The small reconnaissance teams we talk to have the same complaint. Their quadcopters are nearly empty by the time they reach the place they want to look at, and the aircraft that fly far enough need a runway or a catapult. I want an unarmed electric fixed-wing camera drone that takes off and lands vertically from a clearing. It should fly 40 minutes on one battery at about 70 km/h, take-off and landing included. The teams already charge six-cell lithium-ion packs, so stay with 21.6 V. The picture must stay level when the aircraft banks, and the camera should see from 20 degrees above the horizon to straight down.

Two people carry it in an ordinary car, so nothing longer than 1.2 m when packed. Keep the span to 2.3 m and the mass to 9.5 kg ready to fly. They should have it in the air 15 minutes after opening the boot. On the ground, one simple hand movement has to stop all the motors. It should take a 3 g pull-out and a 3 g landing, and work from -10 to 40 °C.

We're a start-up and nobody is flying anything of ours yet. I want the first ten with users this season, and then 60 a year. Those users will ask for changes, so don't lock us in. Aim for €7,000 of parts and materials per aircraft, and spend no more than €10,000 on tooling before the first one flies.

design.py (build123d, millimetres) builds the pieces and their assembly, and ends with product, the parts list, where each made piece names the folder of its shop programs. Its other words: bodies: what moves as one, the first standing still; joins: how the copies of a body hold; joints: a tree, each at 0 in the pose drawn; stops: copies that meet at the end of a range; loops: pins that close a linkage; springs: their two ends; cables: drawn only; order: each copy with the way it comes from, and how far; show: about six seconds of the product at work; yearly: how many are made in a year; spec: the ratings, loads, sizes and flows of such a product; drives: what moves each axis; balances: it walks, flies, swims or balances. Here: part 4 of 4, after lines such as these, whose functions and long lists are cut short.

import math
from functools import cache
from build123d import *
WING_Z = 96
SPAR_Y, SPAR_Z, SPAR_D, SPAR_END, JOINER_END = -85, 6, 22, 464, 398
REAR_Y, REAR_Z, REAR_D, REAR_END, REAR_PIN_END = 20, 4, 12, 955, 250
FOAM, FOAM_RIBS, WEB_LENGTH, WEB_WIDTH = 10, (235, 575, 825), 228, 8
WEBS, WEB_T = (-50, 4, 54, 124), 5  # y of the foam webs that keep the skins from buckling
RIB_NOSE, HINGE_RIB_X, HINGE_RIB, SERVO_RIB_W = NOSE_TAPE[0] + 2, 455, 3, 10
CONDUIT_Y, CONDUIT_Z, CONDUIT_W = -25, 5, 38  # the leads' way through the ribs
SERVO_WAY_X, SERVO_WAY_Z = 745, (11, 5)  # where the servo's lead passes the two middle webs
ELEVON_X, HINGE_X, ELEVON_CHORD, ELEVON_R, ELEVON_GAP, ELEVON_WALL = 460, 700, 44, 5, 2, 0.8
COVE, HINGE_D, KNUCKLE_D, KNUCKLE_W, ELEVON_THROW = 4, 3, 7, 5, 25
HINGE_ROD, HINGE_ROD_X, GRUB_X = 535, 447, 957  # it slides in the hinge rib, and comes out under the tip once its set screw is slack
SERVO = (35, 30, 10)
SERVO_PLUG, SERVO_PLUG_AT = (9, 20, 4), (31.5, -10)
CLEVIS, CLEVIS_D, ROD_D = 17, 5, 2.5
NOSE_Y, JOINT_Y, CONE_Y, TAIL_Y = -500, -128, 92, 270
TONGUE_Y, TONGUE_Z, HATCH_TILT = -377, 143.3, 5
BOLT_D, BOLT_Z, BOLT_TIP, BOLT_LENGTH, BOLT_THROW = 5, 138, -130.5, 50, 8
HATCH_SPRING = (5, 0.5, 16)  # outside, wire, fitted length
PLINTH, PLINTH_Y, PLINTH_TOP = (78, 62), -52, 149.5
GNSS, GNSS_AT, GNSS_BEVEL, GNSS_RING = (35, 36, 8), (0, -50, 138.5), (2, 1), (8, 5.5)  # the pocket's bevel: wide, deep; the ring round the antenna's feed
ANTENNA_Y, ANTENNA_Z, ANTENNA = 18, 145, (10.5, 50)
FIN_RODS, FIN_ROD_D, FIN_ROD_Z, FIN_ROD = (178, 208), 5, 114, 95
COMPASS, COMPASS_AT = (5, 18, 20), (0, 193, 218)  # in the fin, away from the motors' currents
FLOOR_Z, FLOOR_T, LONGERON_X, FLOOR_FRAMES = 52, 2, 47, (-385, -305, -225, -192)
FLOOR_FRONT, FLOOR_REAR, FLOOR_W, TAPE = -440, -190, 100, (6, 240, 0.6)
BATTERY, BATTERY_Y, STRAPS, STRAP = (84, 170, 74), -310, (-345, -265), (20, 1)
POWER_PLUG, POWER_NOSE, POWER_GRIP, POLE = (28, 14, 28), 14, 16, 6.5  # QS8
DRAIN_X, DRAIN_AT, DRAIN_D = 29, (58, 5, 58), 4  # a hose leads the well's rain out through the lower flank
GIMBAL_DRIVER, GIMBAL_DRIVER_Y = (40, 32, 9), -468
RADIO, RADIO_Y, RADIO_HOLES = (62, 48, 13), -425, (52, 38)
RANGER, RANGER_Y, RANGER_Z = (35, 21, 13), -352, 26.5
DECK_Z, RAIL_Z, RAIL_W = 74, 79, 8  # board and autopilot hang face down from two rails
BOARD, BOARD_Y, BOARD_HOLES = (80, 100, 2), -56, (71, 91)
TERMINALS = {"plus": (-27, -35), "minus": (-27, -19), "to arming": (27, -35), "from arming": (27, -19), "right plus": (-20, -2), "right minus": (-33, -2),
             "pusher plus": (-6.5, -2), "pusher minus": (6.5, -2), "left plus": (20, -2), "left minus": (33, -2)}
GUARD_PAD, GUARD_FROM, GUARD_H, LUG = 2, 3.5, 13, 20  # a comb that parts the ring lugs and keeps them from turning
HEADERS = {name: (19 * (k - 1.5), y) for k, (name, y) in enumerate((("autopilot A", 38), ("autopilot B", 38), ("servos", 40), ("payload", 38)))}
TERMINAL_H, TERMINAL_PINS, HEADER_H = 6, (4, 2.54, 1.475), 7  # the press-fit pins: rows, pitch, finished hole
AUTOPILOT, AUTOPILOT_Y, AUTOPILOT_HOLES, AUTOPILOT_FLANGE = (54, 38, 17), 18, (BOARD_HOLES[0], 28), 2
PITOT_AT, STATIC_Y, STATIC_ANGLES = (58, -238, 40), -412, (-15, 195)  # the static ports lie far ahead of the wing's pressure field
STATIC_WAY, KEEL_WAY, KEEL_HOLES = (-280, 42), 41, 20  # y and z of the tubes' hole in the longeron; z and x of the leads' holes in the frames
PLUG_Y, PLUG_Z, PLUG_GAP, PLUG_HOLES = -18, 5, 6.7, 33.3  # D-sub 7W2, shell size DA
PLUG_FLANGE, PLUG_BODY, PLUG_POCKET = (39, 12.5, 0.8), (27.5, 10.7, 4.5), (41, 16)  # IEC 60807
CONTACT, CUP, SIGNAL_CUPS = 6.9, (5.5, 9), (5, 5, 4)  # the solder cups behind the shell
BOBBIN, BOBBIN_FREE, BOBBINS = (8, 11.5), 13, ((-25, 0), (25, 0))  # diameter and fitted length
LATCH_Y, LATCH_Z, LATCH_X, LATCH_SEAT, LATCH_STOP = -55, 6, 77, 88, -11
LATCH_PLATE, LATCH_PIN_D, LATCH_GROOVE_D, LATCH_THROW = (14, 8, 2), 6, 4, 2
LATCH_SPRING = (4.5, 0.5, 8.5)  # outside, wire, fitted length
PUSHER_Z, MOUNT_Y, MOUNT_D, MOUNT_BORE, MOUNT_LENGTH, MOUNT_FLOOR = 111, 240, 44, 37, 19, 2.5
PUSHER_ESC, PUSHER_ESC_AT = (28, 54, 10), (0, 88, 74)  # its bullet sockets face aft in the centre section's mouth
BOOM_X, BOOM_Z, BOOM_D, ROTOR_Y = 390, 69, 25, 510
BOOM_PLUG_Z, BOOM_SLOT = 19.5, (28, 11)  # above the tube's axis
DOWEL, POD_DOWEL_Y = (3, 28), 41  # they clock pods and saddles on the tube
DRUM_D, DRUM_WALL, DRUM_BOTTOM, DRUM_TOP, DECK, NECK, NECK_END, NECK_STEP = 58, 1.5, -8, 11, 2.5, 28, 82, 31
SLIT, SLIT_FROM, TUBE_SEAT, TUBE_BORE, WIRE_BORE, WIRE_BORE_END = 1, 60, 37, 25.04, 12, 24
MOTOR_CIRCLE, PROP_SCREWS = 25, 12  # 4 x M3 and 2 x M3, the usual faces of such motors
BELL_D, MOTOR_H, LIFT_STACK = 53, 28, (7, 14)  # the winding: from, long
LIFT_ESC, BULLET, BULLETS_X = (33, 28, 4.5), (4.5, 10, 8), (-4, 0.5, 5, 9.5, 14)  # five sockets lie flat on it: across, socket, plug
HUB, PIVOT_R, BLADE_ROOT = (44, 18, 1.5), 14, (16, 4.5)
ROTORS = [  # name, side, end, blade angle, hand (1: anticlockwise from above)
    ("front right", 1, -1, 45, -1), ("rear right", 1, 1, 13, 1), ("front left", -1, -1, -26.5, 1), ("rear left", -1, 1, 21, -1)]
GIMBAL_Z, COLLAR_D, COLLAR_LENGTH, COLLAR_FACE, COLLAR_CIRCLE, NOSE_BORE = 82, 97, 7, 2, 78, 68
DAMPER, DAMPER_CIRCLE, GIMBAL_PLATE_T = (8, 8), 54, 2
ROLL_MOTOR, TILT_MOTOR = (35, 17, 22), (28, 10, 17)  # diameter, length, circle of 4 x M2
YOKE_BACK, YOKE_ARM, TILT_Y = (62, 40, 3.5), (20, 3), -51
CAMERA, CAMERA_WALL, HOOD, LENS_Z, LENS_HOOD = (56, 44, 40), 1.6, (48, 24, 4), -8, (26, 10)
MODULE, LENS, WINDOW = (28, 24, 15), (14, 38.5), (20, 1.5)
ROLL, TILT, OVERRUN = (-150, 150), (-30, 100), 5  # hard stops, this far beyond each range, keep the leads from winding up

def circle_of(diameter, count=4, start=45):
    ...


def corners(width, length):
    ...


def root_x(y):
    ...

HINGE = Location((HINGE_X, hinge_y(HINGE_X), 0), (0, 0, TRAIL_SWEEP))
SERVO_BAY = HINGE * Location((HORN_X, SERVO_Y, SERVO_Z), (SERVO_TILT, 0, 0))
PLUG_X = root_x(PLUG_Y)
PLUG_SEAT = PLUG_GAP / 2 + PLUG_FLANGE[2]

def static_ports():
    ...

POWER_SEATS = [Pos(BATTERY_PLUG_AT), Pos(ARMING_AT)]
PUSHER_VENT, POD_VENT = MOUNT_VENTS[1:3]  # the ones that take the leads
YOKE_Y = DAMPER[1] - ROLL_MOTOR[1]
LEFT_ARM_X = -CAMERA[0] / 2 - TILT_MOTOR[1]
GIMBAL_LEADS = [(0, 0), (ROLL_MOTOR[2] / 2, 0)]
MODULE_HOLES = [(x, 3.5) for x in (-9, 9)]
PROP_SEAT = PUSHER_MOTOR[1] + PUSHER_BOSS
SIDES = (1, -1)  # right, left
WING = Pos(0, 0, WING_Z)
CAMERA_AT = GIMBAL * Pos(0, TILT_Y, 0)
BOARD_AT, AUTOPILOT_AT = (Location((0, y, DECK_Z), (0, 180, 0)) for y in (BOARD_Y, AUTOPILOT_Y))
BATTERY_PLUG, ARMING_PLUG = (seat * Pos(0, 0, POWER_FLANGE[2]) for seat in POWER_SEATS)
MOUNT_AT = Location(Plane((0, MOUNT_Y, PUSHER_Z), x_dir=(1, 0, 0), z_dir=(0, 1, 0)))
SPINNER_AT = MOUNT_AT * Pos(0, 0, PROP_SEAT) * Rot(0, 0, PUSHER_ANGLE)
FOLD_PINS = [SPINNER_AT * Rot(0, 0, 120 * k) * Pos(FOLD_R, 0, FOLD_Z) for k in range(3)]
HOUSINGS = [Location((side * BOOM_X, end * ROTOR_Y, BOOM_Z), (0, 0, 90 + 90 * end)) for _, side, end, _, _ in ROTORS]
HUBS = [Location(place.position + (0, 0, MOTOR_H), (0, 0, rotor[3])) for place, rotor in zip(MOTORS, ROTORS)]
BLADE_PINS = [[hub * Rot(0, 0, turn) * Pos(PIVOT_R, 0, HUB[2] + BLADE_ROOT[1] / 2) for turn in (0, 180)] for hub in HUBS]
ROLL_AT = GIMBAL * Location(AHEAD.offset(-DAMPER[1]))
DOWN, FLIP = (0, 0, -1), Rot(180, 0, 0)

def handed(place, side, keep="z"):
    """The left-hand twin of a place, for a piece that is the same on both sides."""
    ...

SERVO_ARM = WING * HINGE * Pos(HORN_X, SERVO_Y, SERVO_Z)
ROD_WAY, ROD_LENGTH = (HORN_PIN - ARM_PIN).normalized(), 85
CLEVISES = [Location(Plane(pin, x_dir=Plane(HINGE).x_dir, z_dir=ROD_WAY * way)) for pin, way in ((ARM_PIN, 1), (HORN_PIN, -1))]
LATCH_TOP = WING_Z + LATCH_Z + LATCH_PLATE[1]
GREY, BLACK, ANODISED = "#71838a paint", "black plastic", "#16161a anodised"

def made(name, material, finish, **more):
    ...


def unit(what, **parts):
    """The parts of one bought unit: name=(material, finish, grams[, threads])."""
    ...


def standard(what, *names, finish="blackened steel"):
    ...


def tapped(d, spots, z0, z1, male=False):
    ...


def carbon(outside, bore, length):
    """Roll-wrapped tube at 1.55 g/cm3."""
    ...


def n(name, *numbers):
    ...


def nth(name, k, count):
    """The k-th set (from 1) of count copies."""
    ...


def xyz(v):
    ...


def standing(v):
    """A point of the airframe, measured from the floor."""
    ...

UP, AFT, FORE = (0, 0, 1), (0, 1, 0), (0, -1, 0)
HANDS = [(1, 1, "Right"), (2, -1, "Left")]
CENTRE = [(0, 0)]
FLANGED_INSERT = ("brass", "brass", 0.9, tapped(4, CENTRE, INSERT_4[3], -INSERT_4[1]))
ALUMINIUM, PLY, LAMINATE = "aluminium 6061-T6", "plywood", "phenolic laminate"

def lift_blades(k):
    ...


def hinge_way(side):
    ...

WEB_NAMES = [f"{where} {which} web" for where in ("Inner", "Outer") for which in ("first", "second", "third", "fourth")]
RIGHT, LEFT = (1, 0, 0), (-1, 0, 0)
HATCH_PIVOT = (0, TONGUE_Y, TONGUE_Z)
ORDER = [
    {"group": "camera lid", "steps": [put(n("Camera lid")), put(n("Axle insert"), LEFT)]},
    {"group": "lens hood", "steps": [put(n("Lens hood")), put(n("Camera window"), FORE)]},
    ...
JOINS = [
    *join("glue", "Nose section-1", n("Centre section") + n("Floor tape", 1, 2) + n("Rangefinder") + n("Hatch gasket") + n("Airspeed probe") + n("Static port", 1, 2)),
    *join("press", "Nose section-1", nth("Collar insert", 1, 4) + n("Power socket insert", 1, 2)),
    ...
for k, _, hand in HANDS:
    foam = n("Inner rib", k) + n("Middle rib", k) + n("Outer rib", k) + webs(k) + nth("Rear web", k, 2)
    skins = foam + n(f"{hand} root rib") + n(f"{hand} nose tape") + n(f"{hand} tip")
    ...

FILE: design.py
BODIES = {
    "frame": [],
    "pusher propeller": n("Pusher motor rotor") + n("Pusher backplate") + n("Pusher hub") + n("Pusher nut") + n("Pusher blade pin", 1, 2, 3),
    **{f"pusher blade {k}": n("Pusher blade", k) for k in (1, 2, 3)},
    **{f"{rotor[0]} rotor": n("Lift motor rotor", k) + n("Propeller hub", k) + n("Propeller plate", k) + nth("Blade screw", k, 2)
       + nth("Propeller screw", k, 2) for k, rotor in enumerate(ROTORS, 1)},
    **{f"{rotor[0]} blade {j}": [blade] for k, rotor in enumerate(ROTORS, 1) for j, blade in enumerate(lift_blades(k), 1)},
    "yoke": n("Yoke") + n("Roll motor rotor") + nth("Roll rotor screw", 1, 4) + n("Tilt motor stator") + nth("Tilt stator screw", 1, 4) + n("Tilt bearing outer ring"),
    "camera": n("Camera shell") + n("Camera lid") + n("Camera lid screw", 1, 2) + n("Camera module") + n("Module screw", 1, 2) + n("Camera window")
    + n("Lens hood") + n("Hood screw", 1, 2) + n("Gimbal grommet", 3)
    + n("Tilt motor rotor") + nth("Tilt rotor screw", 1, 4) + n("Tilt bearing inner ring") + n("Tilt axle screw") + n("Axle spacer") + n("Axle insert"),
    "hatch": n("Hatch") + n("Hatch spring"), "hatch bolt": n("Hatch bolt") + n("Hatch handle") + n("Hatch knob")}


def hinge(name, on, moves, at, axis, *span, **more):
    return {"name": name, "type": "hinge", "on": on, "moves": moves, "at": standing(at), "axis": xyz(axis), **({"range": span} if span else {}), **more}


def drive(joint, fixed, moving, rated, peak, speed):
    return {"joint": joint, "by": [fixed, moving], "rated": rated, "peak": peak, "speed": speed, "brake": False}


# Blades fold on friction washers inside the bought hubs; holds_by names the pieces next to these
# The pusher's open disc clears the floor by 45 at any angle, so it may stop anywhere and be run up on the ground.
# The hatch has no hinge: it tips up on its tongue, and is then drawn aft and lifted off
JOINTS = [
    *[hinge(f"{rotor[0]} rotor", "frame", f"{rotor[0]} rotor", hub, UP) for rotor, hub in zip(ROTORS, HUBS)],
    *[hinge(f"{rotor[0]} blade {j}", f"{rotor[0]} rotor", f"{rotor[0]} blade {j}", BLADE_PINS[k - 1][j - 1], UP, -90, 90, holds_by=[blade, f"Propeller plate-{k}"])
      for k, rotor in enumerate(ROTORS, 1) for j, blade in enumerate(lift_blades(k), 1)],
    hinge("pusher propeller", "frame", "pusher propeller", SPINNER_AT, AFT),
    *[hinge(f"pusher blade {k}", "pusher propeller", f"pusher blade {k}", pin, -Plane(pin).y_dir, 0, 90, holds_by=[f"Pusher blade-{k}", f"Pusher blade pin-{k}"])
      for k, pin in enumerate(FOLD_PINS, 1)],
    hinge("gimbal roll", "frame", "yoke", ROLL_AT, AFT, *ROLL), hinge("gimbal tilt", "yoke", "camera", CAMERA_AT, RIGHT, *TILT),
    hinge("hatch", "frame", "hatch", HATCH_PIVOT, RIGHT, 0, HATCH_TILT, after={"hatch bolt": BOLT_THROW}, holds_by=["Hatch bolt-1", "Nose section-1"]),
    {"name": "hatch bolt", "type": "slide", "on": "hatch", "moves": "hatch bolt", "at": standing((0, BOLT_TIP, BOLT_Z)), "axis": FORE, "range": [0, BOLT_THROW]}]
DRIVES = [
    *[drive(f"{rotor[0]} rotor", f"Lift motor stator-{k}", f"Lift motor rotor-{k}", 0.6, 0.8, 40800) for k, rotor in enumerate(ROTORS, 1)],
    drive("pusher propeller", "Pusher motor stator-1", "Pusher motor rotor-1", 0.45, 0.9, 51000),
    drive("gimbal roll", "Roll motor stator-1", "Roll motor rotor-1", 0.05, 0.1, 120),
    drive("gimbal tilt", "Tilt motor stator-1", "Tilt motor rotor-1", 0.03, 0.06, 120)]
STOPS = [{"joint": "hatch bolt", "at": at, "between": ["Hatch handle-1", "Hatch-1"]} for at in (0, BOLT_THROW)]
SPRINGS = [{"copy": "Hatch spring-1", "from": ["hatch", standing((0, BOLT_TIP - BOLT_LENGTH - HATCH_SPRING[2], BOLT_Z))],
            "to": ["hatch bolt", standing((0, BOLT_TIP - BOLT_LENGTH, BOLT_Z))]}]
LOOPS = []
for k, side, hand in HANDS:
    h, axis, x = hand.lower(), hinge_way(side) * side, side * LATCH_X
    BODIES |= {f"{h} servo arm": n("Servo arm", k), f"{h} elevon": n(f"{hand} elevon") + n("Horn", k) + n("Hinge bush", 2 * k),
               f"{h} latch": n("Latch plate", k) + n("Latch button", k),
               f"{h} pushrod": n("Pushrod", k) + nth("Clevis", k, 2) + nth("Clevis pin", k, 2) + nth("Clevis clip", k, 2) + nth("Clevis locknut", k, 2)}
    JOINTS += [
        hinge(f"{h} elevon servo", "frame", f"{h} servo arm", handed(SERVO_ARM, side), axis, -ELEVON_THROW, ELEVON_THROW),
        hinge(f"{h} pushrod", f"{h} servo arm", f"{h} pushrod", handed(CLEVISES[0], side), axis),
        hinge(f"{h} elevon", "frame", f"{h} elevon", handed(WING * HINGE, side), axis),
        {"name": f"{h} latch", "type": "slide", "on": "frame", "moves": f"{h} latch", "at": standing((x, LATCH_Y, WING_Z + LATCH_Z)), "axis": UP, "range": [0, LATCH_THROW]}]
    LOOPS.append({"between": [f"{h} pushrod", f"{h} elevon"], "at": standing(handed(CLEVISES[1], side)), "axis": xyz(axis)})
    DRIVES.append(drive(f"{h} elevon servo", f"Servo case-{k}", f"Servo arm-{k}", 0.6, 1.0, 400))
    STOPS += [{"joint": f"{h} latch", "at": 0, "between": [f"Latch plate-{k}", f"Latch pin-{k}"]},
              {"joint": f"{h} latch", "at": LATCH_THROW, "between": [f"Latch plate-{k}", f"Latch stop screw-{k}"]}]
    SPRINGS.append({"copy": f"Latch spring-{k}", "from": ["frame", standing((x, LATCH_Y, LATCH_TOP + LATCH_SPRING[2]))], "to": [f"{h} latch", standing((x, LATCH_Y, LATCH_TOP))]})

# Supply rails, all from the power board
#   battery  21.6 V (25.2 full), with a slow 150 A fuse in the pack: its plug, the shunts, then the converters and the arming plug.
#            A hover takes about 60 A. The autopilot reads the shunts and keeps the five motors together under 150 A, which lasts for seconds;
#            the plugs, the board and each of its ten terminals bear all five peaks at once, 177 A
#   motors   the battery rail behind the arming plug: pulling the plug stops all five motors and leaves the avionics on.
#            Each controller limits its own current; as on other aircraft, no fuse lies in a motor's feed
#   5 V A and 5 V B, 2 A each, fused, on JST PH 6 plugs: the autopilot's two inlets, and through it satellite receiver, compass, airspeed probe and rangefinder
#   7.4 V, 2.5 A and 4 A peak, fused, on a latching JST VH 2 plug of 10 A: the autopilot's servo rail, and from there the two elevon servos, 1.7 A each when stalled
#   12 V, 2 A, fused, on a JST XH 4 plug: gimbal driver, mesh radio, and from the radio the camera
#   Each of the three voltages has a plug series and a pitch of its own, so that no lead fits an outlet of another voltage
# Drivers, and the leads that reach them
#   4 lift motors, 33 A peak: a 40 A controller in each housing; 12 AWG and 70 A contacts to each boom (66 A peak), 14 AWG in the boom;
#      speed from the back EMF
#   pusher, 45 A peak: a 60 A controller in the centre section's mouth; 12 AWG; speed from the back EMF
#   2 servos with their position sensors, and the lift controllers' signals: autopilot, 5-core lead to each root plug, 3 cores on to the servo's plug
#   roll and tilt motors: gimbal driver, one lead for the three phases and one for the encoder; the tilt motor's pass the roll motor's hollow shaft
#   camera, through both hollow shafts: 12 V and a screened video and control lead from the mesh radio; its inertial sensor's lead to the gimbal driver
#   mesh radio and gimbal driver: a data lead each from the autopilot
#   satellite receiver, compass, airspeed probe and rangefinder: a lead each to the autopilot
#   the board's current and voltage signals: autopilot, in the leads of 5 V A and B
# Heavy leads end in ring lugs on the board and bullet plugs at the controllers, light ones in keyed JST plugs; lugs and JST plugs aren't drawn
# The leads in the booms lie in braided sleeving, which isn't drawn
RED, DARK, PALE, PHASE, SENSE, HOSE = "#c0281e rubber", "black rubber", "#c8c8c0 rubber", "#2050b0 rubber", "#2f8f4a rubber", "#e8e8e8 rubber"
MAIN, FEEDER, BRANCH, TAIL = 5.5, 4.5, 3.5, 2.8  # silicone wire of 10, 12 and 14 AWG, and the lift motors' own leads
CABLES = []


def lead(d, finish, *points, place=Location(), side=1):
    """Each point is (where, heading), on the frame unless a body's name follows."""
    plane, flip = Plane(place), lambda v: xyz((side * v.X, v.Y, v.Z))
    CABLES.append({"d": d, "finish": finish, "through": [
        [body[0] if body else "frame", standing(flip(plane.from_local_coords(Vector(at)))), flip((plane.from_local_coords(Vector(way)) - plane.origin).normalized())]
        for at, way, *body in points]})


def terminal(name):
    return (BOARD_AT * Pos(*TERMINALS[name], BOARD[2] + TERMINAL_H + 2)).position


def header(name):
    return (BOARD_AT * Pos(*HEADERS[name], BOARD[2] + HEADER_H)).position


FLOOR_TOP, BATTERY_REAR, LUG_Z = FLOOR_Z + FLOOR_T, BATTERY_Y + BATTERY[1] / 2, terminal("plus").Z
PILOT_FACE, PILOT_Z, PILOT_SIDE, PILOT_REAR = DECK_Z - AUTOPILOT[2], DECK_Z - 11, AUTOPILOT[0] / 2, AUTOPILOT_Y + AUTOPILOT[1] / 2


def to_front_lug(name):
    return [(terminal(name) + (0, -LUG, 0), AFT), (terminal(name), AFT)]


def to_side_lug(name):
    end = terminal(name)
    way = math.copysign(1, end.X)
    return [((way * 58.5, end.Y - 17, LUG_Z), AFT), (end + (way * 14.5, 0, 0), (-way, 0, 0)), (end, (-way, 0, 0))]


# Battery and arming loop
for way, colour, last in ((-1, RED, to_front_lug("plus")), (1, DARK, [((47, -124, 55), (0.6, 1, 0.35)), *to_side_lug("minus")])):
    x, y, z = BATTERY_PLUG.position + (way * POLE, 0, 0)
    lead(MAIN, colour, ((x, BATTERY_REAR, 92), AFT), ((x, BATTERY_REAR + 18, 110), UP), ((x, y - 21, 131), AFT), ((x, y, 110), DOWN), ((x, y, z + POWER_GRIP), DOWN))
    lead(MAIN, colour, ((x, y, z - POWER_PLUG[2]), DOWN), ((x + 4 + 2 * way, y + 18, 44.5), (0.4 + 0.2 * way, 1, 0)), *last)
BEND = 3 * MAIN + 0.5
for way, over, drop, last in ((1, -18, terminal("to arming").X, to_front_lug("to arming")), (-1, -26, -47, [((-56, -111, LUG_Z), (-0.3, 1, 0)), *to_side_lug("from arming")])):
    x, y, z = ARMING_PLUG.position + (way * POLE, 0, -POWER_PLUG[2])
    top, front = WING_Z + SPAR_Z + SPAR_D / 2 + 5, terminal("to arming").Y - LUG
    lead(MAIN, RED, ((x, y, z), DOWN), ((x, y - BEND, z - BEND), FORE), ((x - 3, y - 2 * BEND, z), (-0.3, 0, 1)), (((x + over) / 2 - 3, y - 3 * BEND, top), (-0.4, -1, 0)),
         ((over, SPAR_Y, top), (-0.2, -1, 0)), (((2 * over + drop) / 3, front, top), (-0.3, -1, 0)), (((over + 3 * drop) / 4, front - BEND, top - BEND), (-0.2, 0, -1)),
         ((drop, front - BEND, LUG_Z + BEND), (-0.2 * (way < 0), 0, -1)), *last)
x, y, z = ARMING_PLUG.position + (POWER_PLUG[0] / 2 + 6, 0, POWER_GRIP - 4)
lead(1.5, RED, ((-x, y, z), RIGHT), ((x, y, z), RIGHT), ((x + 6, y + 4, z - 4.5), (0, 8, -9)), ((x, y + 8, z - 9), LEFT), ((-x, y + 8, z - 9), LEFT),
     ((-x - 6, y + 4, z - 4.5), (0, -8, 9)), ((-x, y, z), RIGHT))  # the plug's lanyard, tucked into the well
inlet, outlet = (POWER_SEATS[1] * Pos(DRAIN_X, 0)).position, Vector(DRAIN_AT)
lead(DRAIN_D, HOSE, (inlet, DOWN), (inlet - (0, 0, 4), DOWN), ((inlet + outlet) / 2 + (0, 0, 10), (1, 0.45, -0.35)), (outlet + (0, 0, 24), DOWN), (outlet, DOWN))


def coil(x, y, z, radius, drift):
    """One upright turn of slack about (x, y, z), entered and left at the bottom, heading aft."""
    turns = [math.radians(90 * k) for k in range(5)]
    return [((x + drift * (k / 4 - 0.5), y + radius * math.sin(a), z - radius * math.cos(a)), (drift / radius / math.tau, math.cos(a), math.sin(a))) for k, a in enumerate(turns)]


# Pusher. The controller is wired from the belly. The turn in the motor's leads is the slack for TAIL_DRAW.
ESC_FRONT, ESC_REAR = (Vector(PUSHER_ESC_AT) + (0, end * PUSHER_ESC[1] / 2, PUSHER_ESC[2] / 2) for end in (-1, 1))
for pole, colour, x in (("plus", RED, 2.4), ("minus", DARK, -2.4)):
    start = terminal(f"pusher {pole}")
    lead(FEEDER, colour, (start, AFT), (start + (0, 14, 0), AFT), ((x, -8, 51), AFT), ((x, 33, 51), AFT), ((x, 47, 65), UP), (ESC_FRONT + (x, 0, 0), AFT))
lead(1.5, PALE, ((7, PILOT_REAR, PILOT_Z - 3), AFT), ((7, PILOT_REAR + 11, PILOT_Z + 7), UP), (ESC_FRONT + (7, 0, 0), AFT))
for x, y in circle_of(4.2, 3, 90):
    mouth, winding = ((MOUNT_AT * Pos(PUSHER_VENT[0] + x, PUSHER_VENT[1] + y, z)).position for z in (-MOUNT_LENGTH, 8))
    lead(BRANCH, PHASE, (ESC_REAR + (3 * x, 0, 0), AFT), *coil(2.2 * x, 152, ESC_REAR.Z + 17, 17, 14), (mouth, AFT), (winding, AFT))


def meander(z, beside=0.0):
    """Five half circles in the conduit, either side of the inner rib: 90 of slack, which lets both plugs of a harness come out of the wing."""
    r, y, points = 16, CONDUIT_Y + 2, []
    for start, first, count in ((FOAM_RIBS[0] - 3 - 6 * r, 0, 7), (FOAM_RIBS[0] + 9, 2, 5)):
        for k in range(count):
            crest, way = ((1, 0), (0, -1), (-1, 0), (0, 1))[(first + k) % 4]
            points.append(((start + k * r - way * beside, y + crest * r + abs(crest) * beside, z), (abs(crest), way, 0)))
    return points


# Wings. The servo's lead has a loop that lets its plug come down out of the bay.
SERVO_CORES = ((-1.3, DARK), (0, RED), (1.3, PALE))
inner, outer, rib_z = PLUG_X - PLUG_SEAT - PLUG_BODY[2], PLUG_X + PLUG_SEAT + PLUG_BODY[2], WING_Z + CONDUIT_Z
cup_z = BOOM_Z + BOOM_PLUG_Z + 2 * PLUG_SEAT + PLUG_BODY[2] + CUP[0]
for side in SIDES:
    for pole, colour, y, way in (("plus", RED, PLUG_Y + CONTACT, [((30, -25, 57), (0.9, 0.7, -0.1)), ((48.5, -13, 73), (0.1, 0.2, 1))]),
                                 ("minus", DARK, PLUG_Y - CONTACT, [((41, -30, 65), (0.8, 0.6, 0.4))])):
        start = terminal(f"right {pole}")
        lead(FEEDER, colour, (start, AFT), (start + (0, 14, 0), AFT), *way, ((inner - CUP[1] - 14, y, rib_z - 14), UP), ((inner - CUP[1], y, rib_z), RIGHT), side=side)
    lead(3, PALE, ((PILOT_SIDE, AUTOPILOT_Y - 6, PILOT_Z), RIGHT), ((43, 8, 74), (0.1, -0.3, 1)), ((46, -8, 95), (0, -1, 0.8)), ((57, PLUG_Y, rib_z), RIGHT),
         ((inner - SIGNAL_CUPS[2], PLUG_Y, rib_z), RIGHT), side=side)
    for colour, y, up in ((RED, CONTACT, FEEDER), (DARK, -CONTACT, -FEEDER)):
        lead(FEEDER, colour, ((outer + CUP[1], PLUG_Y + y, rib_z), RIGHT), *meander(rib_z + up),
             ((BOOM_X - 22, CONDUIT_Y + y, cup_z), RIGHT), ((BOOM_X - CUP[0], CONDUIT_Y + y, cup_z), RIGHT), side=side)
    lead(2, PALE, ((outer + SIGNAL_CUPS[2], PLUG_Y + 1.5, rib_z), RIGHT), ((outer + CUP[1], PLUG_Y + 1.5, rib_z), RIGHT), *meander(rib_z, 1.5),
         ((BOOM_X - 22, CONDUIT_Y + 1.5, cup_z - 3), RIGHT), ((BOOM_X - 2.5, CONDUIT_Y + 1.5, cup_z - 3), RIGHT), side=side)
    for step, colour in SERVO_CORES:
        z, x, loop = rib_z + step, SERVO_WAY_X + step, SERVO_WAY_X + 25
        front, rear, case = ((WING * SERVO_BAY * Pos(SERVO_PLUG_AT[0] + step, SERVO_PLUG_AT[1] + y, SERVO[2] / 2 + up)).position
                             for y, up in ((-SERVO_PLUG[1] / 2, 2), (SERVO_PLUG[1] / 2, 3), (SERVO_PLUG[1] / 2 + 4, 0)))
        lead(1.2, colour, ((outer + SIGNAL_CUPS[2], PLUG_Y - 1.5, z), RIGHT), ((outer + CUP[1], PLUG_Y - 1.5, z), RIGHT), *meander(z, -1.5),
             ((BOOM_X - 22, CONDUIT_Y - 1.5, cup_z + 1.5 + step), RIGHT), ((BOOM_X + 14, CONDUIT_Y - 1.5, cup_z + 1.5 + step), RIGHT),
             ((HINGE_RIB_X, CONDUIT_Y, z), RIGHT), ((HINGE_X, CONDUIT_Y - 7, z), RIGHT), ((loop, CONDUIT_Y - 7, z), RIGHT), ((loop + 10, CONDUIT_Y + 3, z), AFT),
             ((loop, CONDUIT_Y + 13, z), LEFT), ((x + 10, CONDUIT_Y + 14, z + 3), LEFT), ((x, WEBS[1] - 4, WING_Z + SERVO_WAY_Z[0]), AFT),
             ((x, REAR_Y, WING_Z + REAR_Z + REAR_D / 2 + 1.5), AFT), ((x, WEBS[2], WING_Z + SERVO_WAY_Z[1]), (0, 1, -0.2)), (front, AFT), side=side)
        lead(1.2, colour, (rear, AFT), (case, DOWN), side=side)
# Booms. The leads pass under the saddle's dowel, wind three times round the bore, which gives the 30 of slack that lowers a lid, and part round the pod's dowel.
BULLET_Z, COIL_R, COIL_FROM, COIL_STEP = DRUM_BOTTOM + LIFT_ESC[2] + BULLET[0] / 2, 7, 350, 23
for (_, _, end, _, _), pod in zip(ROTORS, HOUSINGS):
    cups = BOOM_PLUG_Z - PLUG_BODY[2]
    for d, colour, pole, lie, beside, last in ((BRANCH, RED, 1, -50, (-3.7, 0), (BULLETS_X[0], sum(BULLET[1:]), BULLET_Z)),
                                               (BRANCH, DARK, -1, -18, (3.7, 0), (BULLETS_X[1], sum(BULLET[1:]), BULLET_Z)),
                                               (1.5, PALE, 0, 12, (2.8, -3.6), (4, LIFT_ESC[1] / 2, DRUM_BOTTOM + 3))):
        y, turns = ROTOR_Y - end * (CONDUIT_Y + pole * CONTACT), [math.radians(lie + 90 * k) for k in range(13)]
        rate = COIL_R * math.pi / 2 / COIL_STEP
        helix = [((COIL_R * math.sin(a), COIL_FROM - k * COIL_STEP, -COIL_R * math.cos(a)), (rate * math.cos(a), -1, rate * math.sin(a))) for k, a in enumerate(turns)]
        x, _, z = helix[0][0]
        lead(d, colour, ((-1, y, cups - (CUP[1] if pole else SIGNAL_CUPS[2])), DOWN), ((x, y - 13, z), FORE), ((x, COIL_FROM + 30, z), FORE), *helix,
             ((beside[0], POD_DOWEL_Y, beside[1]), FORE), (last, FORE), place=pod)
    for (dx, dy, bend, low), socket in zip(((0.95, 1.65, 9.7, -1.7), (0.95, -1.65, 10.5, 2), (-1.9, 0, 9, -1)), BULLETS_X[2:]):
        x, y = POD_VENT[0] + dx, POD_VENT[1] + dy
        turn, r = y - bend + low, (socket - x) / 2
        lead(TAIL, PHASE, ((x, y, DRUM_TOP + LIFT_STACK[0]), DOWN), ((x, y, bend), DOWN), ((x, turn, low), FORE), ((x + r, turn - r, (low + BULLET_Z) / 2), RIGHT),
             ((socket, -BULLET[2], BULLET_Z), AFT), place=pod)
# Avionics
for name in ("autopilot A", "autopilot B", "servos"):
    x, y, z = header(name)
    lead(2.5, PALE, ((x, y, z), DOWN), ((x, y, PILOT_FACE), DOWN), ((x * 0.95, y + 11, PILOT_FACE - 11), AFT), ((x * 0.85, y + 22, PILOT_FACE), UP))


def down_to_pilot(x):
    return [((x, 50, 94), DOWN), ((x, 50, PILOT_Z + 13), DOWN), ((x, PILOT_REAR, PILOT_Z), FORE)]


lead(3, DARK, (GNSS_AT, DOWN), ((6, PLINTH_Y + 8, 122), (0.6, 0.6, -1)), ((20, -26, 112), (0.2, 1, -0.1)), ((20, 6, 111), AFT), ((15, 34, 111), (-0.1, 1, 0)),
     *down_to_pilot(14))
lead(2, SENSE, (COMPASS_AT, DOWN), ((0, COMPASS_AT[1], 124), DOWN), ((-10, FIN_RODS[0], 106), (-0.6, -1, -0.5)), *[(at, -Vector(way)) for at, way in coil(-24, 135, 104, 17, 4)[::-1]],
     ((-18, 100, 98), (0.1, -1, 0.4)), ((-14, 64, 108), FORE), *down_to_pilot(-14))
for x, *start in ((8, (Vector(PITOT_AT) + (-14, 2, 0), LEFT), ((30, PITOT_AT[1] + 2, KEEL_WAY), LEFT), ((KEEL_HOLES, FLOOR_FRAMES[2] - 1, KEEL_WAY), AFT), ((KEEL_HOLES, FLOOR_FRAMES[2] + 4, KEEL_WAY), AFT)),
                  (5.5, ((0, RANGER_Y, RANGER_Z + RANGER[2]), UP), ((-2, RANGER_Y + 8, FLOOR_Z - 5), (-0.3, 1, 0)), *[((-KEEL_HOLES, y, KEEL_WAY), AFT) for y in (FLOOR_FRAMES[1], FLOOR_FRAMES[2] + 4)])):
    lead(2, PALE, *start, ((x, FLOOR_REAR, KEEL_WAY), AFT), ((x, -120, 38), AFT), ((x + 8, 8, 42), AFT), ((x + 8, AUTOPILOT_Y + 5, PILOT_FACE), UP))
# A silicone tube leads from each static port to the probe's sensor, which takes their mean
(right, out_right), (left, out_left) = (((place * Pos(0, 0, -8)).position, Plane(place).z_dir) for place in static_ports())
for up, *start in ((-1.6, (right, -out_right), ((48, right.Y + 11, right.Z - 2), AFT)),
                   (1.6, (left, -out_left), ((-36, left.Y + 2, left.Z + 3), RIGHT), ((36, left.Y + 2, left.Z + 3), RIGHT), ((48, left.Y + 14, left.Z + 2), AFT))):
    lead(3, HOSE, *start, ((58, -360, 63 + up), AFT), ((57, -296, 46 + up), AFT), ((LONGERON_X, STATIC_WAY[0], STATIC_WAY[1] + up), (-1, 0.5, 0)),
         ((32, -254, 40 + up), AFT), (Vector(PITOT_AT) + (-14, -1.5, up), RIGHT))
RADIO_TOP, DRIVER_TOP = FLOOR_TOP + RADIO[2], FLOOR_TOP + GIMBAL_DRIVER[2]

for x, (end, y) in zip((-46, -50), ((-RADIO[0] / 2, RADIO_Y), (-GIMBAL_DRIVER[0] / 2, GIMBAL_DRIVER_Y))):
    def forward(up):
        return [((x + 12, -60, 45 + up), FORE), ((x + 14, -120, 43 + up), FORE), ((x + 2, -165, 60 + up), FORE), ((x, -240, 64 + up), FORE),
                ((x, y + 24, FLOOR_TOP + 5 + up), FORE), ((end, y + 2 * up, FLOOR_TOP + 4 + up / 2), RIGHT)]

    for step, colour in ((0, RED), (-1.8, DARK)):
        lead(1.7, colour, (header("payload") + (x + 48 + step, 0, 0), DOWN), *forward(step))
    lead(2.5, PALE, ((x + 28, AUTOPILOT_Y + 8, PILOT_FACE), DOWN), ((x + 26, AUTOPILOT_Y - 6, 43), FORE), *forward(2.4))
lead(2.6, DARK, ((-20, RADIO_Y, RADIO_TOP), UP), ((-47, RADIO_Y + 28, 114), AFT), ((-47, -300, 123), AFT), ((-47, -150, 123), AFT), ((-42, SPAR_Y, 123), AFT),
     ((-26, -30, 113), (0.1, 1, 0)), ((-25, ANTENNA_Y - 13, 112), AFT), ((-12, ANTENNA_Y, 112), RIGHT), ((0, ANTENNA_Y, 124), UP), ((0, ANTENNA_Y, ANTENNA_Z - 12), UP))
# Gimbal. Its leads' loop takes the roll's twist, and lets the gimbal come off far enough to be unplugged.
ROLL_BACK, YOKE_FACE = NOSE_Y + DAMPER[1], NOSE_Y + YOKE_Y - YOKE_BACK[2]


def slack(x, y, z):
    return [((x, y, z), UP), ((x, y + 12, GIMBAL_Z - 4), AFT), ((x, y + 24, GIMBAL_Z + 8), UP), ((x, y + 10, GIMBAL_Z + 19), FORE)]


for step, colour in ((-0.9, PHASE), (0.9, PALE)):
    x = GIMBAL_LEADS[1][0] + step
    lead(1.7, colour, *slack(x, GIMBAL_DRIVER_Y + 8, DRIVER_TOP), ((x, ROLL_BACK + 10, GIMBAL_Z), FORE), ((x, ROLL_BACK, GIMBAL_Z), FORE))
for source, x, z, colour in (("radio", -0.6, -1.65, DARK), ("radio", -0.6, -0.55, RED), ("radio", -0.6, 0.55, PALE), ("driver", -0.6, 1.65, SENSE),
                             ("tilt motor", 0.6, -1.1, PHASE), ("tilt motor", 0.6, 1.1, PALE)):
    to_camera, tilt_y = source != "tilt motor", NOSE_Y + TILT_Y
    height, arm = GIMBAL_Z + z * (1 if to_camera else 3), LEFT_ARM_X - YOKE_ARM[1] + 0.8 if to_camera else LEFT_ARM_X + 2
    start = slack(2 * z - 8, RADIO_Y - 16, RADIO_TOP) if source == "radio" else slack(z + 3 * x, GIMBAL_DRIVER_Y + 8, DRIVER_TOP)
    if to_camera:
        last = [((arm, tilt_y + 5, height), FORE, "yoke"), ((arm + 5, tilt_y, height), RIGHT, "yoke"), ((3 - CAMERA[0] / 2, tilt_y, height), RIGHT, "camera"),
                ((-MODULE[0] / 2, tilt_y, height - 3), RIGHT, "camera")]
    else:
        last = [((arm, tilt_y + TILT_MOTOR[0] / 2, height), FORE, "yoke")]
    lead(1, colour, *start, ((x, ROLL_BACK + 10, GIMBAL_Z + z), FORE), ((x, YOKE_FACE + 1.5, GIMBAL_Z + z), FORE, "yoke"), ((x - 5, YOKE_FACE - 3.5, height), LEFT, "yoke"),
         ((arm + 5, YOKE_FACE - 3.5, height), LEFT, "yoke"), ((arm, YOKE_FACE - 8.5, height), FORE, "yoke"), *last)

product = {
    "name": "Tailless electric VTOL camera drone (quadplane aircraft)",
    "yearly": 60,
    "pieces": {
        **{k: v for name in ("Nose section", "Centre section", "Tail cone", "Fin", "Hatch", "Belly cover", "Right tip", "Left tip", "Right elevon", "Left elevon",
                             "Right root rib", "Left root rib") for k, v in made(name, "PA12", GREY).items()},
        **{k: v for name in ("Right upper skin", "Right lower skin", "Left upper skin", "Left lower skin") for k, v in made(name, "ABS", GREY).items()},
        **{k: v for name in ("Nose collar", "Yoke", "Lens hood", "Camera lid", "Right leg", "Left leg", "Nose leg", "Plug holder", "Plug carrier", "Hatch knob",
                             "Right boom rib", "Left boom rib", "Right servo rib", "Left servo rib", "Terminal guard") for k, v in made(name, "PA12", BLACK).items()},
        **made("Latch button", "PA12", "white plastic"),
        **{k: v for name in ("Inner rib", "Middle rib", "Outer rib", "Rear web", *WEB_NAMES) for k, v in made(name, "foam", "#e4dcc0 plastic").items()},
        **made("Hinge rib", PLY, "birch"), **made("Battery floor", LAMINATE, "#3a3328 plastic"),
        **made("Horn", LAMINATE, "#3a3328 plastic"), **made("Servo cover", "aluminium 5052-H32", GREY),
        **{k: v for name in ("Motor housing", "Saddle", "Pusher mount", "Front crush sleeve", "Rear crush sleeve", "Camera shell") for k, v in made(name, ALUMINIUM, ANODISED).items()},
        **made("Housing lid", "aluminium 5052-H32", ANODISED), **made("Gimbal plate", "aluminium 5052-H32", ANODISED),
        **made("Latch plate", "stainless steel 304", "stainless steel"), **made("Latch pin", "stainless steel 303", "stainless steel"),
        **made("Latch spring", "stainless steel 304", "stainless steel"), **made("Hatch spring", "stainless steel 304", "stainless steel"),
        **made("Hatch bolt", "stainless steel 303", "stainless steel"), **made("Hatch handle", "brass C360", "brass"),
        **made("Power board", "FR4", "green plastic"),
        **unit("carbon tube 25 x 23, ground to h9, cut, slotted and drilled", Boom_tube=carbon(BOOM_D, BOOM_D - 2, 2 * (ROTOR_Y - TUBE_SEAT))),
        **unit("carbon tube 22 x 20 with a bonded soft foam stop", Main_spar=carbon(SPAR_D, SPAR_D - 2, SPAR_END - root_x(SPAR_Y))),
        **unit("carbon tube 12 x 10 with a bonded soft foam stop", Rear_spar=carbon(REAR_D, REAR_D - 2, REAR_END - root_x(REAR_Y))),
        **unit("carbon tube 22 x 20", Joiner_sleeve=carbon(SPAR_D, SPAR_D - 2, 2 * root_x(SPAR_Y))),
        **unit("carbon tube 12 x 10", Pin_sleeve=carbon(REAR_D, REAR_D - 2, 2 * root_x(REAR_Y))),
        **unit("ground carbon tube 20 x 17", Wing_joiner=carbon(20, 17, 2 * JOINER_END)),
        **unit("ground carbon tube 10 x 8", Rear_pin=carbon(10, 8, 2 * REAR_PIN_END)),
        **unit("carbon tube 5 x 3", Fin_rod=carbon(FIN_ROD_D, 3, FIN_ROD)), **unit("carbon rod 3", Hinge_rod=carbon(HINGE_D, 0, HINGE_ROD)),
        **unit("bias-woven glass tape 25 wide, wetted with adhesive", Right_nose_tape=("fabric", "#dfe3d0 plastic", 13), Left_nose_tape=("fabric", "#dfe3d0 plastic", 13)),
        **unit("brushless outrunner motor 4614, 380 rpm/V, 24 V 750 W, sensorless",
               Lift_motor_base=("aluminium", ANODISED, 18, tapped(3, circle_of(MOTOR_CIRCLE), 0, 4.5)), Lift_motor_stator=("copper", "copper", 80),
               Lift_motor_bearing=("steel", "steel", 2), Lift_motor_rotor=("steel", ANODISED, 51, tapped(3, [(0, -PROP_SCREWS / 2), (0, PROP_SCREWS / 2)], MOTOR_H, MOTOR_H - 6))),
        **unit("brushless outrunner motor 3530, 480 rpm/V, 24 V 900 W, sensorless",
               Pusher_motor_base=("aluminium", ANODISED, 22, tapped(3, circle_of(MOTOR_CIRCLE), 0, 4.5)), Pusher_motor_stator=("copper", "copper", 115),
               Pusher_motor_bearing=("steel", "steel", 2), Pusher_motor_rotor=("steel", ANODISED, 79, tapped(6, CENTRE, PROP_SEAT + 8, PROP_SEAT + 21, True))),
        **unit("folding propeller 18 x 6.1 inch", Propeller_hub=("aluminium", ANODISED, 4, tapped(3, [(-PIVOT_R, 0), (PIVOT_R, 0)], HUB[2] + BLADE_ROOT[1], 0)),
               Propeller_plate=("aluminium", "aluminium", 2), Anticlockwise_blade=("PA6-GF30", "#1e1e1e plastic", 15), Clockwise_blade=("PA6-GF30", "#1e1e1e plastic", 15)),
        **unit("three-blade folding pusher propeller 12.3 x 10 inch with friction pivots, spinner and knurled seat", Pusher_hub=("aluminium", ANODISED, 26),
               Pusher_backplate=("aluminium", "aluminium", 12), Pusher_blade_pin=("steel", "steel", 1.5), Pusher_blade=("PA6-GF30", "#101010 plastic", 12)),
        **unit("brushless gimbal motor 3510 with hollow shaft and magnetic encoder, 12 V 5 W",
               Roll_motor_stator=("aluminium", ANODISED, 28, tapped(2, circle_of(ROLL_MOTOR[2]), 0, 3.5)),
               Roll_motor_rotor=("aluminium", ANODISED, 20, tapped(2, circle_of(ROLL_MOTOR[2]), ROLL_MOTOR[1], ROLL_MOTOR[1] - 3.5))),
        **unit("brushless gimbal motor 2804 with hollow shaft and magnetic encoder, 12 V 3 W",
               Tilt_motor_stator=("aluminium", ANODISED, 13, tapped(2, circle_of(TILT_MOTOR[2]), 0, 3.5)),
               Tilt_motor_rotor=("aluminium", ANODISED, 9, tapped(2, circle_of(TILT_MOTOR[2]), TILT_MOTOR[1], TILT_MOTOR[1] - 3.5))),
        **unit("digital wing servo 7.4 V 1.0 N m, metal gears 300:1, position sensor", Servo_case=("aluminium", "#8c1c24 paint", 26), Servo_arm=("aluminium", "aluminium", 2)),
        **unit("sensorless brushless speed controller (ESC) 24 V 40 A with 3.5 mm bullet sockets", Lift_controller=("aluminium", "#203050 plastic", 20)),
        **unit("sensorless brushless speed controller (ESC) 24 V 60 A with 4 mm bullet sockets", Pusher_controller=("aluminium", "#203050 plastic", 45)),
        **unit("lithium-ion battery 6S5P 21.6 V 20 Ah 432 Wh with 150 A fuse, protection board, thermistor and pull loop", Battery=("plastic", "#1f4f9a plastic", 2100)),
        **unit("hook-and-loop strap 20 mm", Battery_strap=("fabric", "#b02018 plastic", 7)),
        **unit("flange-mounted autopilot with damped inertial sensors and barometer, 5 V 2.5 W", Autopilot=("aluminium", "#d06a18 plastic", 48)),
        **unit("mesh radio module 12 V 6 W", Mesh_radio=("aluminium", "aluminium", 60, tapped(3, corners(*RADIO_HOLES), 0, 6))),
        **unit("two-axis gimbal driver 12 V 8 W", Gimbal_driver=("plastic", BLACK, 14)),
        **unit("low-light camera module with lens and inertial sensor, 12 V 3 W", Camera_module=("aluminium", BLACK, 55, tapped(2, MODULE_HOLES, 0, 6))),
        **unit("coated glass window 20 x 1.5", Camera_window=("glass", "clear", 1.2)),
        **unit("satellite receiver with patch antenna, 5 V 0.5 W", Satellite_receiver=("plastic", "white plastic", 22)),
        **unit("three-axis compass module, 5 V 0.1 W", Compass=("plastic", BLACK, 3)),
        **unit("laser rangefinder 5 V 0.4 W", Rangefinder=("plastic", BLACK, 6)),
        **unit("pitot airspeed probe with differential pressure sensor, 5 V 0.1 W", Airspeed_probe=("aluminium", "aluminium", 9)),
        **unit("flush static port 8 with a 3 mm nipple", Static_port=("aluminium", GREY, 0.3)),
        **unit("SMA bulkhead jack", Antenna_jack=("brass", "blackened steel", 4, tapped(6.35, CENTRE, 1.5, 7, True))),
        **unit("stub antenna 2.4 GHz, SMA", Antenna=("plastic", BLACK, 7, tapped(6.35, CENTRE, 0, 6.5))),
        **unit("QS8 flanged panel socket 110 A, 180 A peak", Arming_socket=("PA6", BLACK, 18), Battery_socket=("PA6", BLACK, 18)),
        **unit("QS8-S anti-spark plug 110 A, 180 A peak", Battery_plug=("PA6", BLACK, 14)),
        **unit("QS8-S anti-spark loop plug 110 A, 180 A peak", Arming_plug=("PA6", BLACK, 16)),
        **unit("D-sub 7W2 socket, 2 high-conductivity contacts of 70 A and 5 signals", Root_socket=("steel", "zinc steel", 9)),
        **unit("D-sub 7W2 socket, 2 angled high-conductivity contacts of 70 A and 5 signals", Boom_socket=("steel", "zinc steel", 9)),
        **unit("D-sub 7W2 blind-mate plug with a flared shell, 2 high-conductivity contacts of 70 A and 5 signals", Plug=("steel", "zinc steel", 9)),
        **unit("silicone bobbin damper 8 x 8, M3 stud and M3 nut", Damper=("silicone", "#404448 plastic", 1.5, tapped(3, CENTRE, 0, -4, True) + tapped(3, CENTRE, DAMPER[1], DAMPER[1] - 4.5))),
        **unit(f"silicone bobbin damper {BOBBIN[0]} x {BOBBIN_FREE}, 13 N/mm, M3 stud and M3 hexagon nut",
               Plug_bobbin=("silicone", "#404448 plastic", 1.8, tapped(3, CENTRE, 0, -4, True) + tapped(3, CENTRE, BOBBIN[1], BOBBIN[1] - 4.5))),
        **unit("self-adhesive soft foam tape 4 x 3", Hatch_gasket=("foam", "black rubber", 1)),
        **unit("double-sided acrylic foam tape 6 x 0.6", Floor_tape=("foam", "#606468 rubber", 0.7)),
        **unit("self-adhesive non-slip rubber strip 15 x 1", Battery_grip=("rubber", "black rubber", 3)),
        **unit("rubber grommet for a 10 mm hole", Motor_grommet=("rubber", "black rubber", 0.2)),
        **unit("rubber grommet for a 7 mm hole", Gimbal_grommet=("rubber", "black rubber", 0.1)),
        **unit("3-pin servo plug and socket, mated", Servo_plug=("PA6", BLACK, 1)),
        **unit("spacer 3.2 x 5 x 4.5", Mount_spacer=("aluminium", ANODISED, 0.2)),
        **unit("spacer 4.1 x 5.6 x 2", Axle_spacer=("brass", "brass", 0.2)),
        **unit("clevis M2.5", Clevis=("aluminium", "aluminium", 0.8, tapped(ROD_D, CENTRE, CLEVIS, CLEVIS - 8))),
        **unit("clevis pin 2 x 6 with head and groove", Clevis_pin=("stainless steel", "stainless steel", 0.2)),
        **unit("polymer sleeve bush 3 x 4.5 x 5", Hinge_bush=("acetal", "#505458 plastic", 0.1)),
        **unit("flanged heat-set insert M4 x 6, 6.3 over the knurl, for a 5.6 hole", Latch_insert=FLANGED_INSERT, Axle_insert=FLANGED_INSERT),
        **standard("ISO7380 M3x6", "Cone screw", "Belly screw", "Radio screw", "Autopilot screw", "Power socket screw", "Damper screw", "Carrier screw", "Leg screw"),
        **standard("ISO7380 M3x6", "Blade screw", finish="stainless steel"), **standard("ISO7380 M3x12", "Propeller screw", finish="stainless steel"),
        **standard("ISO7380 M3x8", "Mount screw", "Board screw"), **standard("ISO7380 M3x10", "Collar screw", finish="stainless steel"), **standard("ISO7380 M3x12", "Clamp screw"),
        **standard("ISO7380 M2.5x6", "Lid screw"), **standard("ISO4762 M3x6", "Lift motor screw", "Pusher motor screw"),
        **standard("ISO4762 M2x5", "Roll stator screw", "Roll rotor screw", "Tilt stator screw", "Tilt rotor screw"),
        **standard("ISO4762 M2x6", "Module screw", "Camera lid screw"), **standard("ISO4762 M2x4", "Hood screw"),
        **standard("ISO4762 M4x12", "Tilt axle screw"), **standard("ISO4762 M5x30", "Boom screw"), **standard("ISO4026 M3x4", "Hinge set screw"),
        **standard("ISO2338 3x28", "Pod dowel", "Saddle dowel", finish="stainless steel"),
        **standard("TAPPING 2.2x6.5", "Socket screw", "Plug screw", "Servo screw", "Cover screw"), **standard("TAPPING 2.2x9.5", "Latch stop screw"),
        **standard("INSERT M3x4", "Cone insert", "Belly insert", "Rail insert", "Power socket insert", "Collar insert", "Damper insert", "Hinge insert",
                   "Bobbin insert", "Leg insert", finish="brass"),
        **standard("ISO7040 M6", "Pusher nut"), **standard("ISO4032 M2.5", "Clevis locknut", finish="stainless steel"),
        **standard("DIN6799 1.5", "Clevis clip", finish="stainless steel"), **standard(f"ROD M{ROD_D}x{ROD_LENGTH}", "Pushrod", finish="stainless steel"),
        **standard("BEARING 684", "Tilt bearing outer ring", "Tilt bearing inner ring", finish="steel"), **standard("FOOT 10x3", "Foot", finish="black rubber")},
    "bodies": BODIES, "joins": JOINS, "joints": JOINTS, "loops": LOOPS, "stops": STOPS, "springs": SPRINGS, "drives": DRIVES, "cables": CABLES, "order": ORDER,
    "balances": True,
    "show": [
        {"move": {f"{rotor[0]} rotor": 1080 * rotor[4] for rotor in ROTORS} | {"gimbal tilt": 80}, "seconds": 1.5, "steady": True},
        {"move": {f"{rotor[0]} rotor": 1800 * rotor[4] for rotor in ROTORS} | {"pusher propeller": 720, "gimbal tilt": 20, "right elevon servo": 20, "left elevon servo": 20}, "seconds": 1.5, "steady": True},
        {"move": {"pusher propeller": 1800, "gimbal roll": 60, "gimbal tilt": 60, "right elevon servo": -25, "left elevon servo": 25}, "seconds": 1.5, "steady": True},
        {"move": {"pusher propeller": 2520, "gimbal roll": -60, "right elevon servo": 25, "left elevon servo": -25}, "seconds": 1.2, "steady": True},
        {"move": {f"{rotor[0]} rotor": 2520 * rotor[4] for rotor in ROTORS} | {"gimbal roll": 0, "gimbal tilt": 0, "right elevon servo": 0, "left elevon servo": 0},
         "seconds": 1, "steady": True}],
    # The loads: a front and a rear rotor's peak thrust of 36 N with a gust on top, the pusher's thrust, the battery and the outer wing's lift in a pull-out at 3 g,
    # and a main and the nose leg's shares of a landing at 3 g.
    # The fuselage is ventilated, not sealed: the hatch's gasket only keeps spray out and the hatch from rattling.
    "spec": {"grams": 7000, "volts": 21.6, "loads": [
        {"on": "Motor housing-1", "newtons": 40, "way": UP}, {"on": "Motor housing-2", "newtons": 40, "way": UP},
        {"on": "Pusher mount-1", "newtons": 30, "way": FORE}, {"on": "Battery-1", "newtons": 62, "way": DOWN},
        {"on": "Right servo rib-1", "newtons": 30, "way": UP}, {"on": "Foot-1", "newtons": 62, "way": UP}, {"on": "Foot-3", "newtons": 110, "way": UP}]},
}
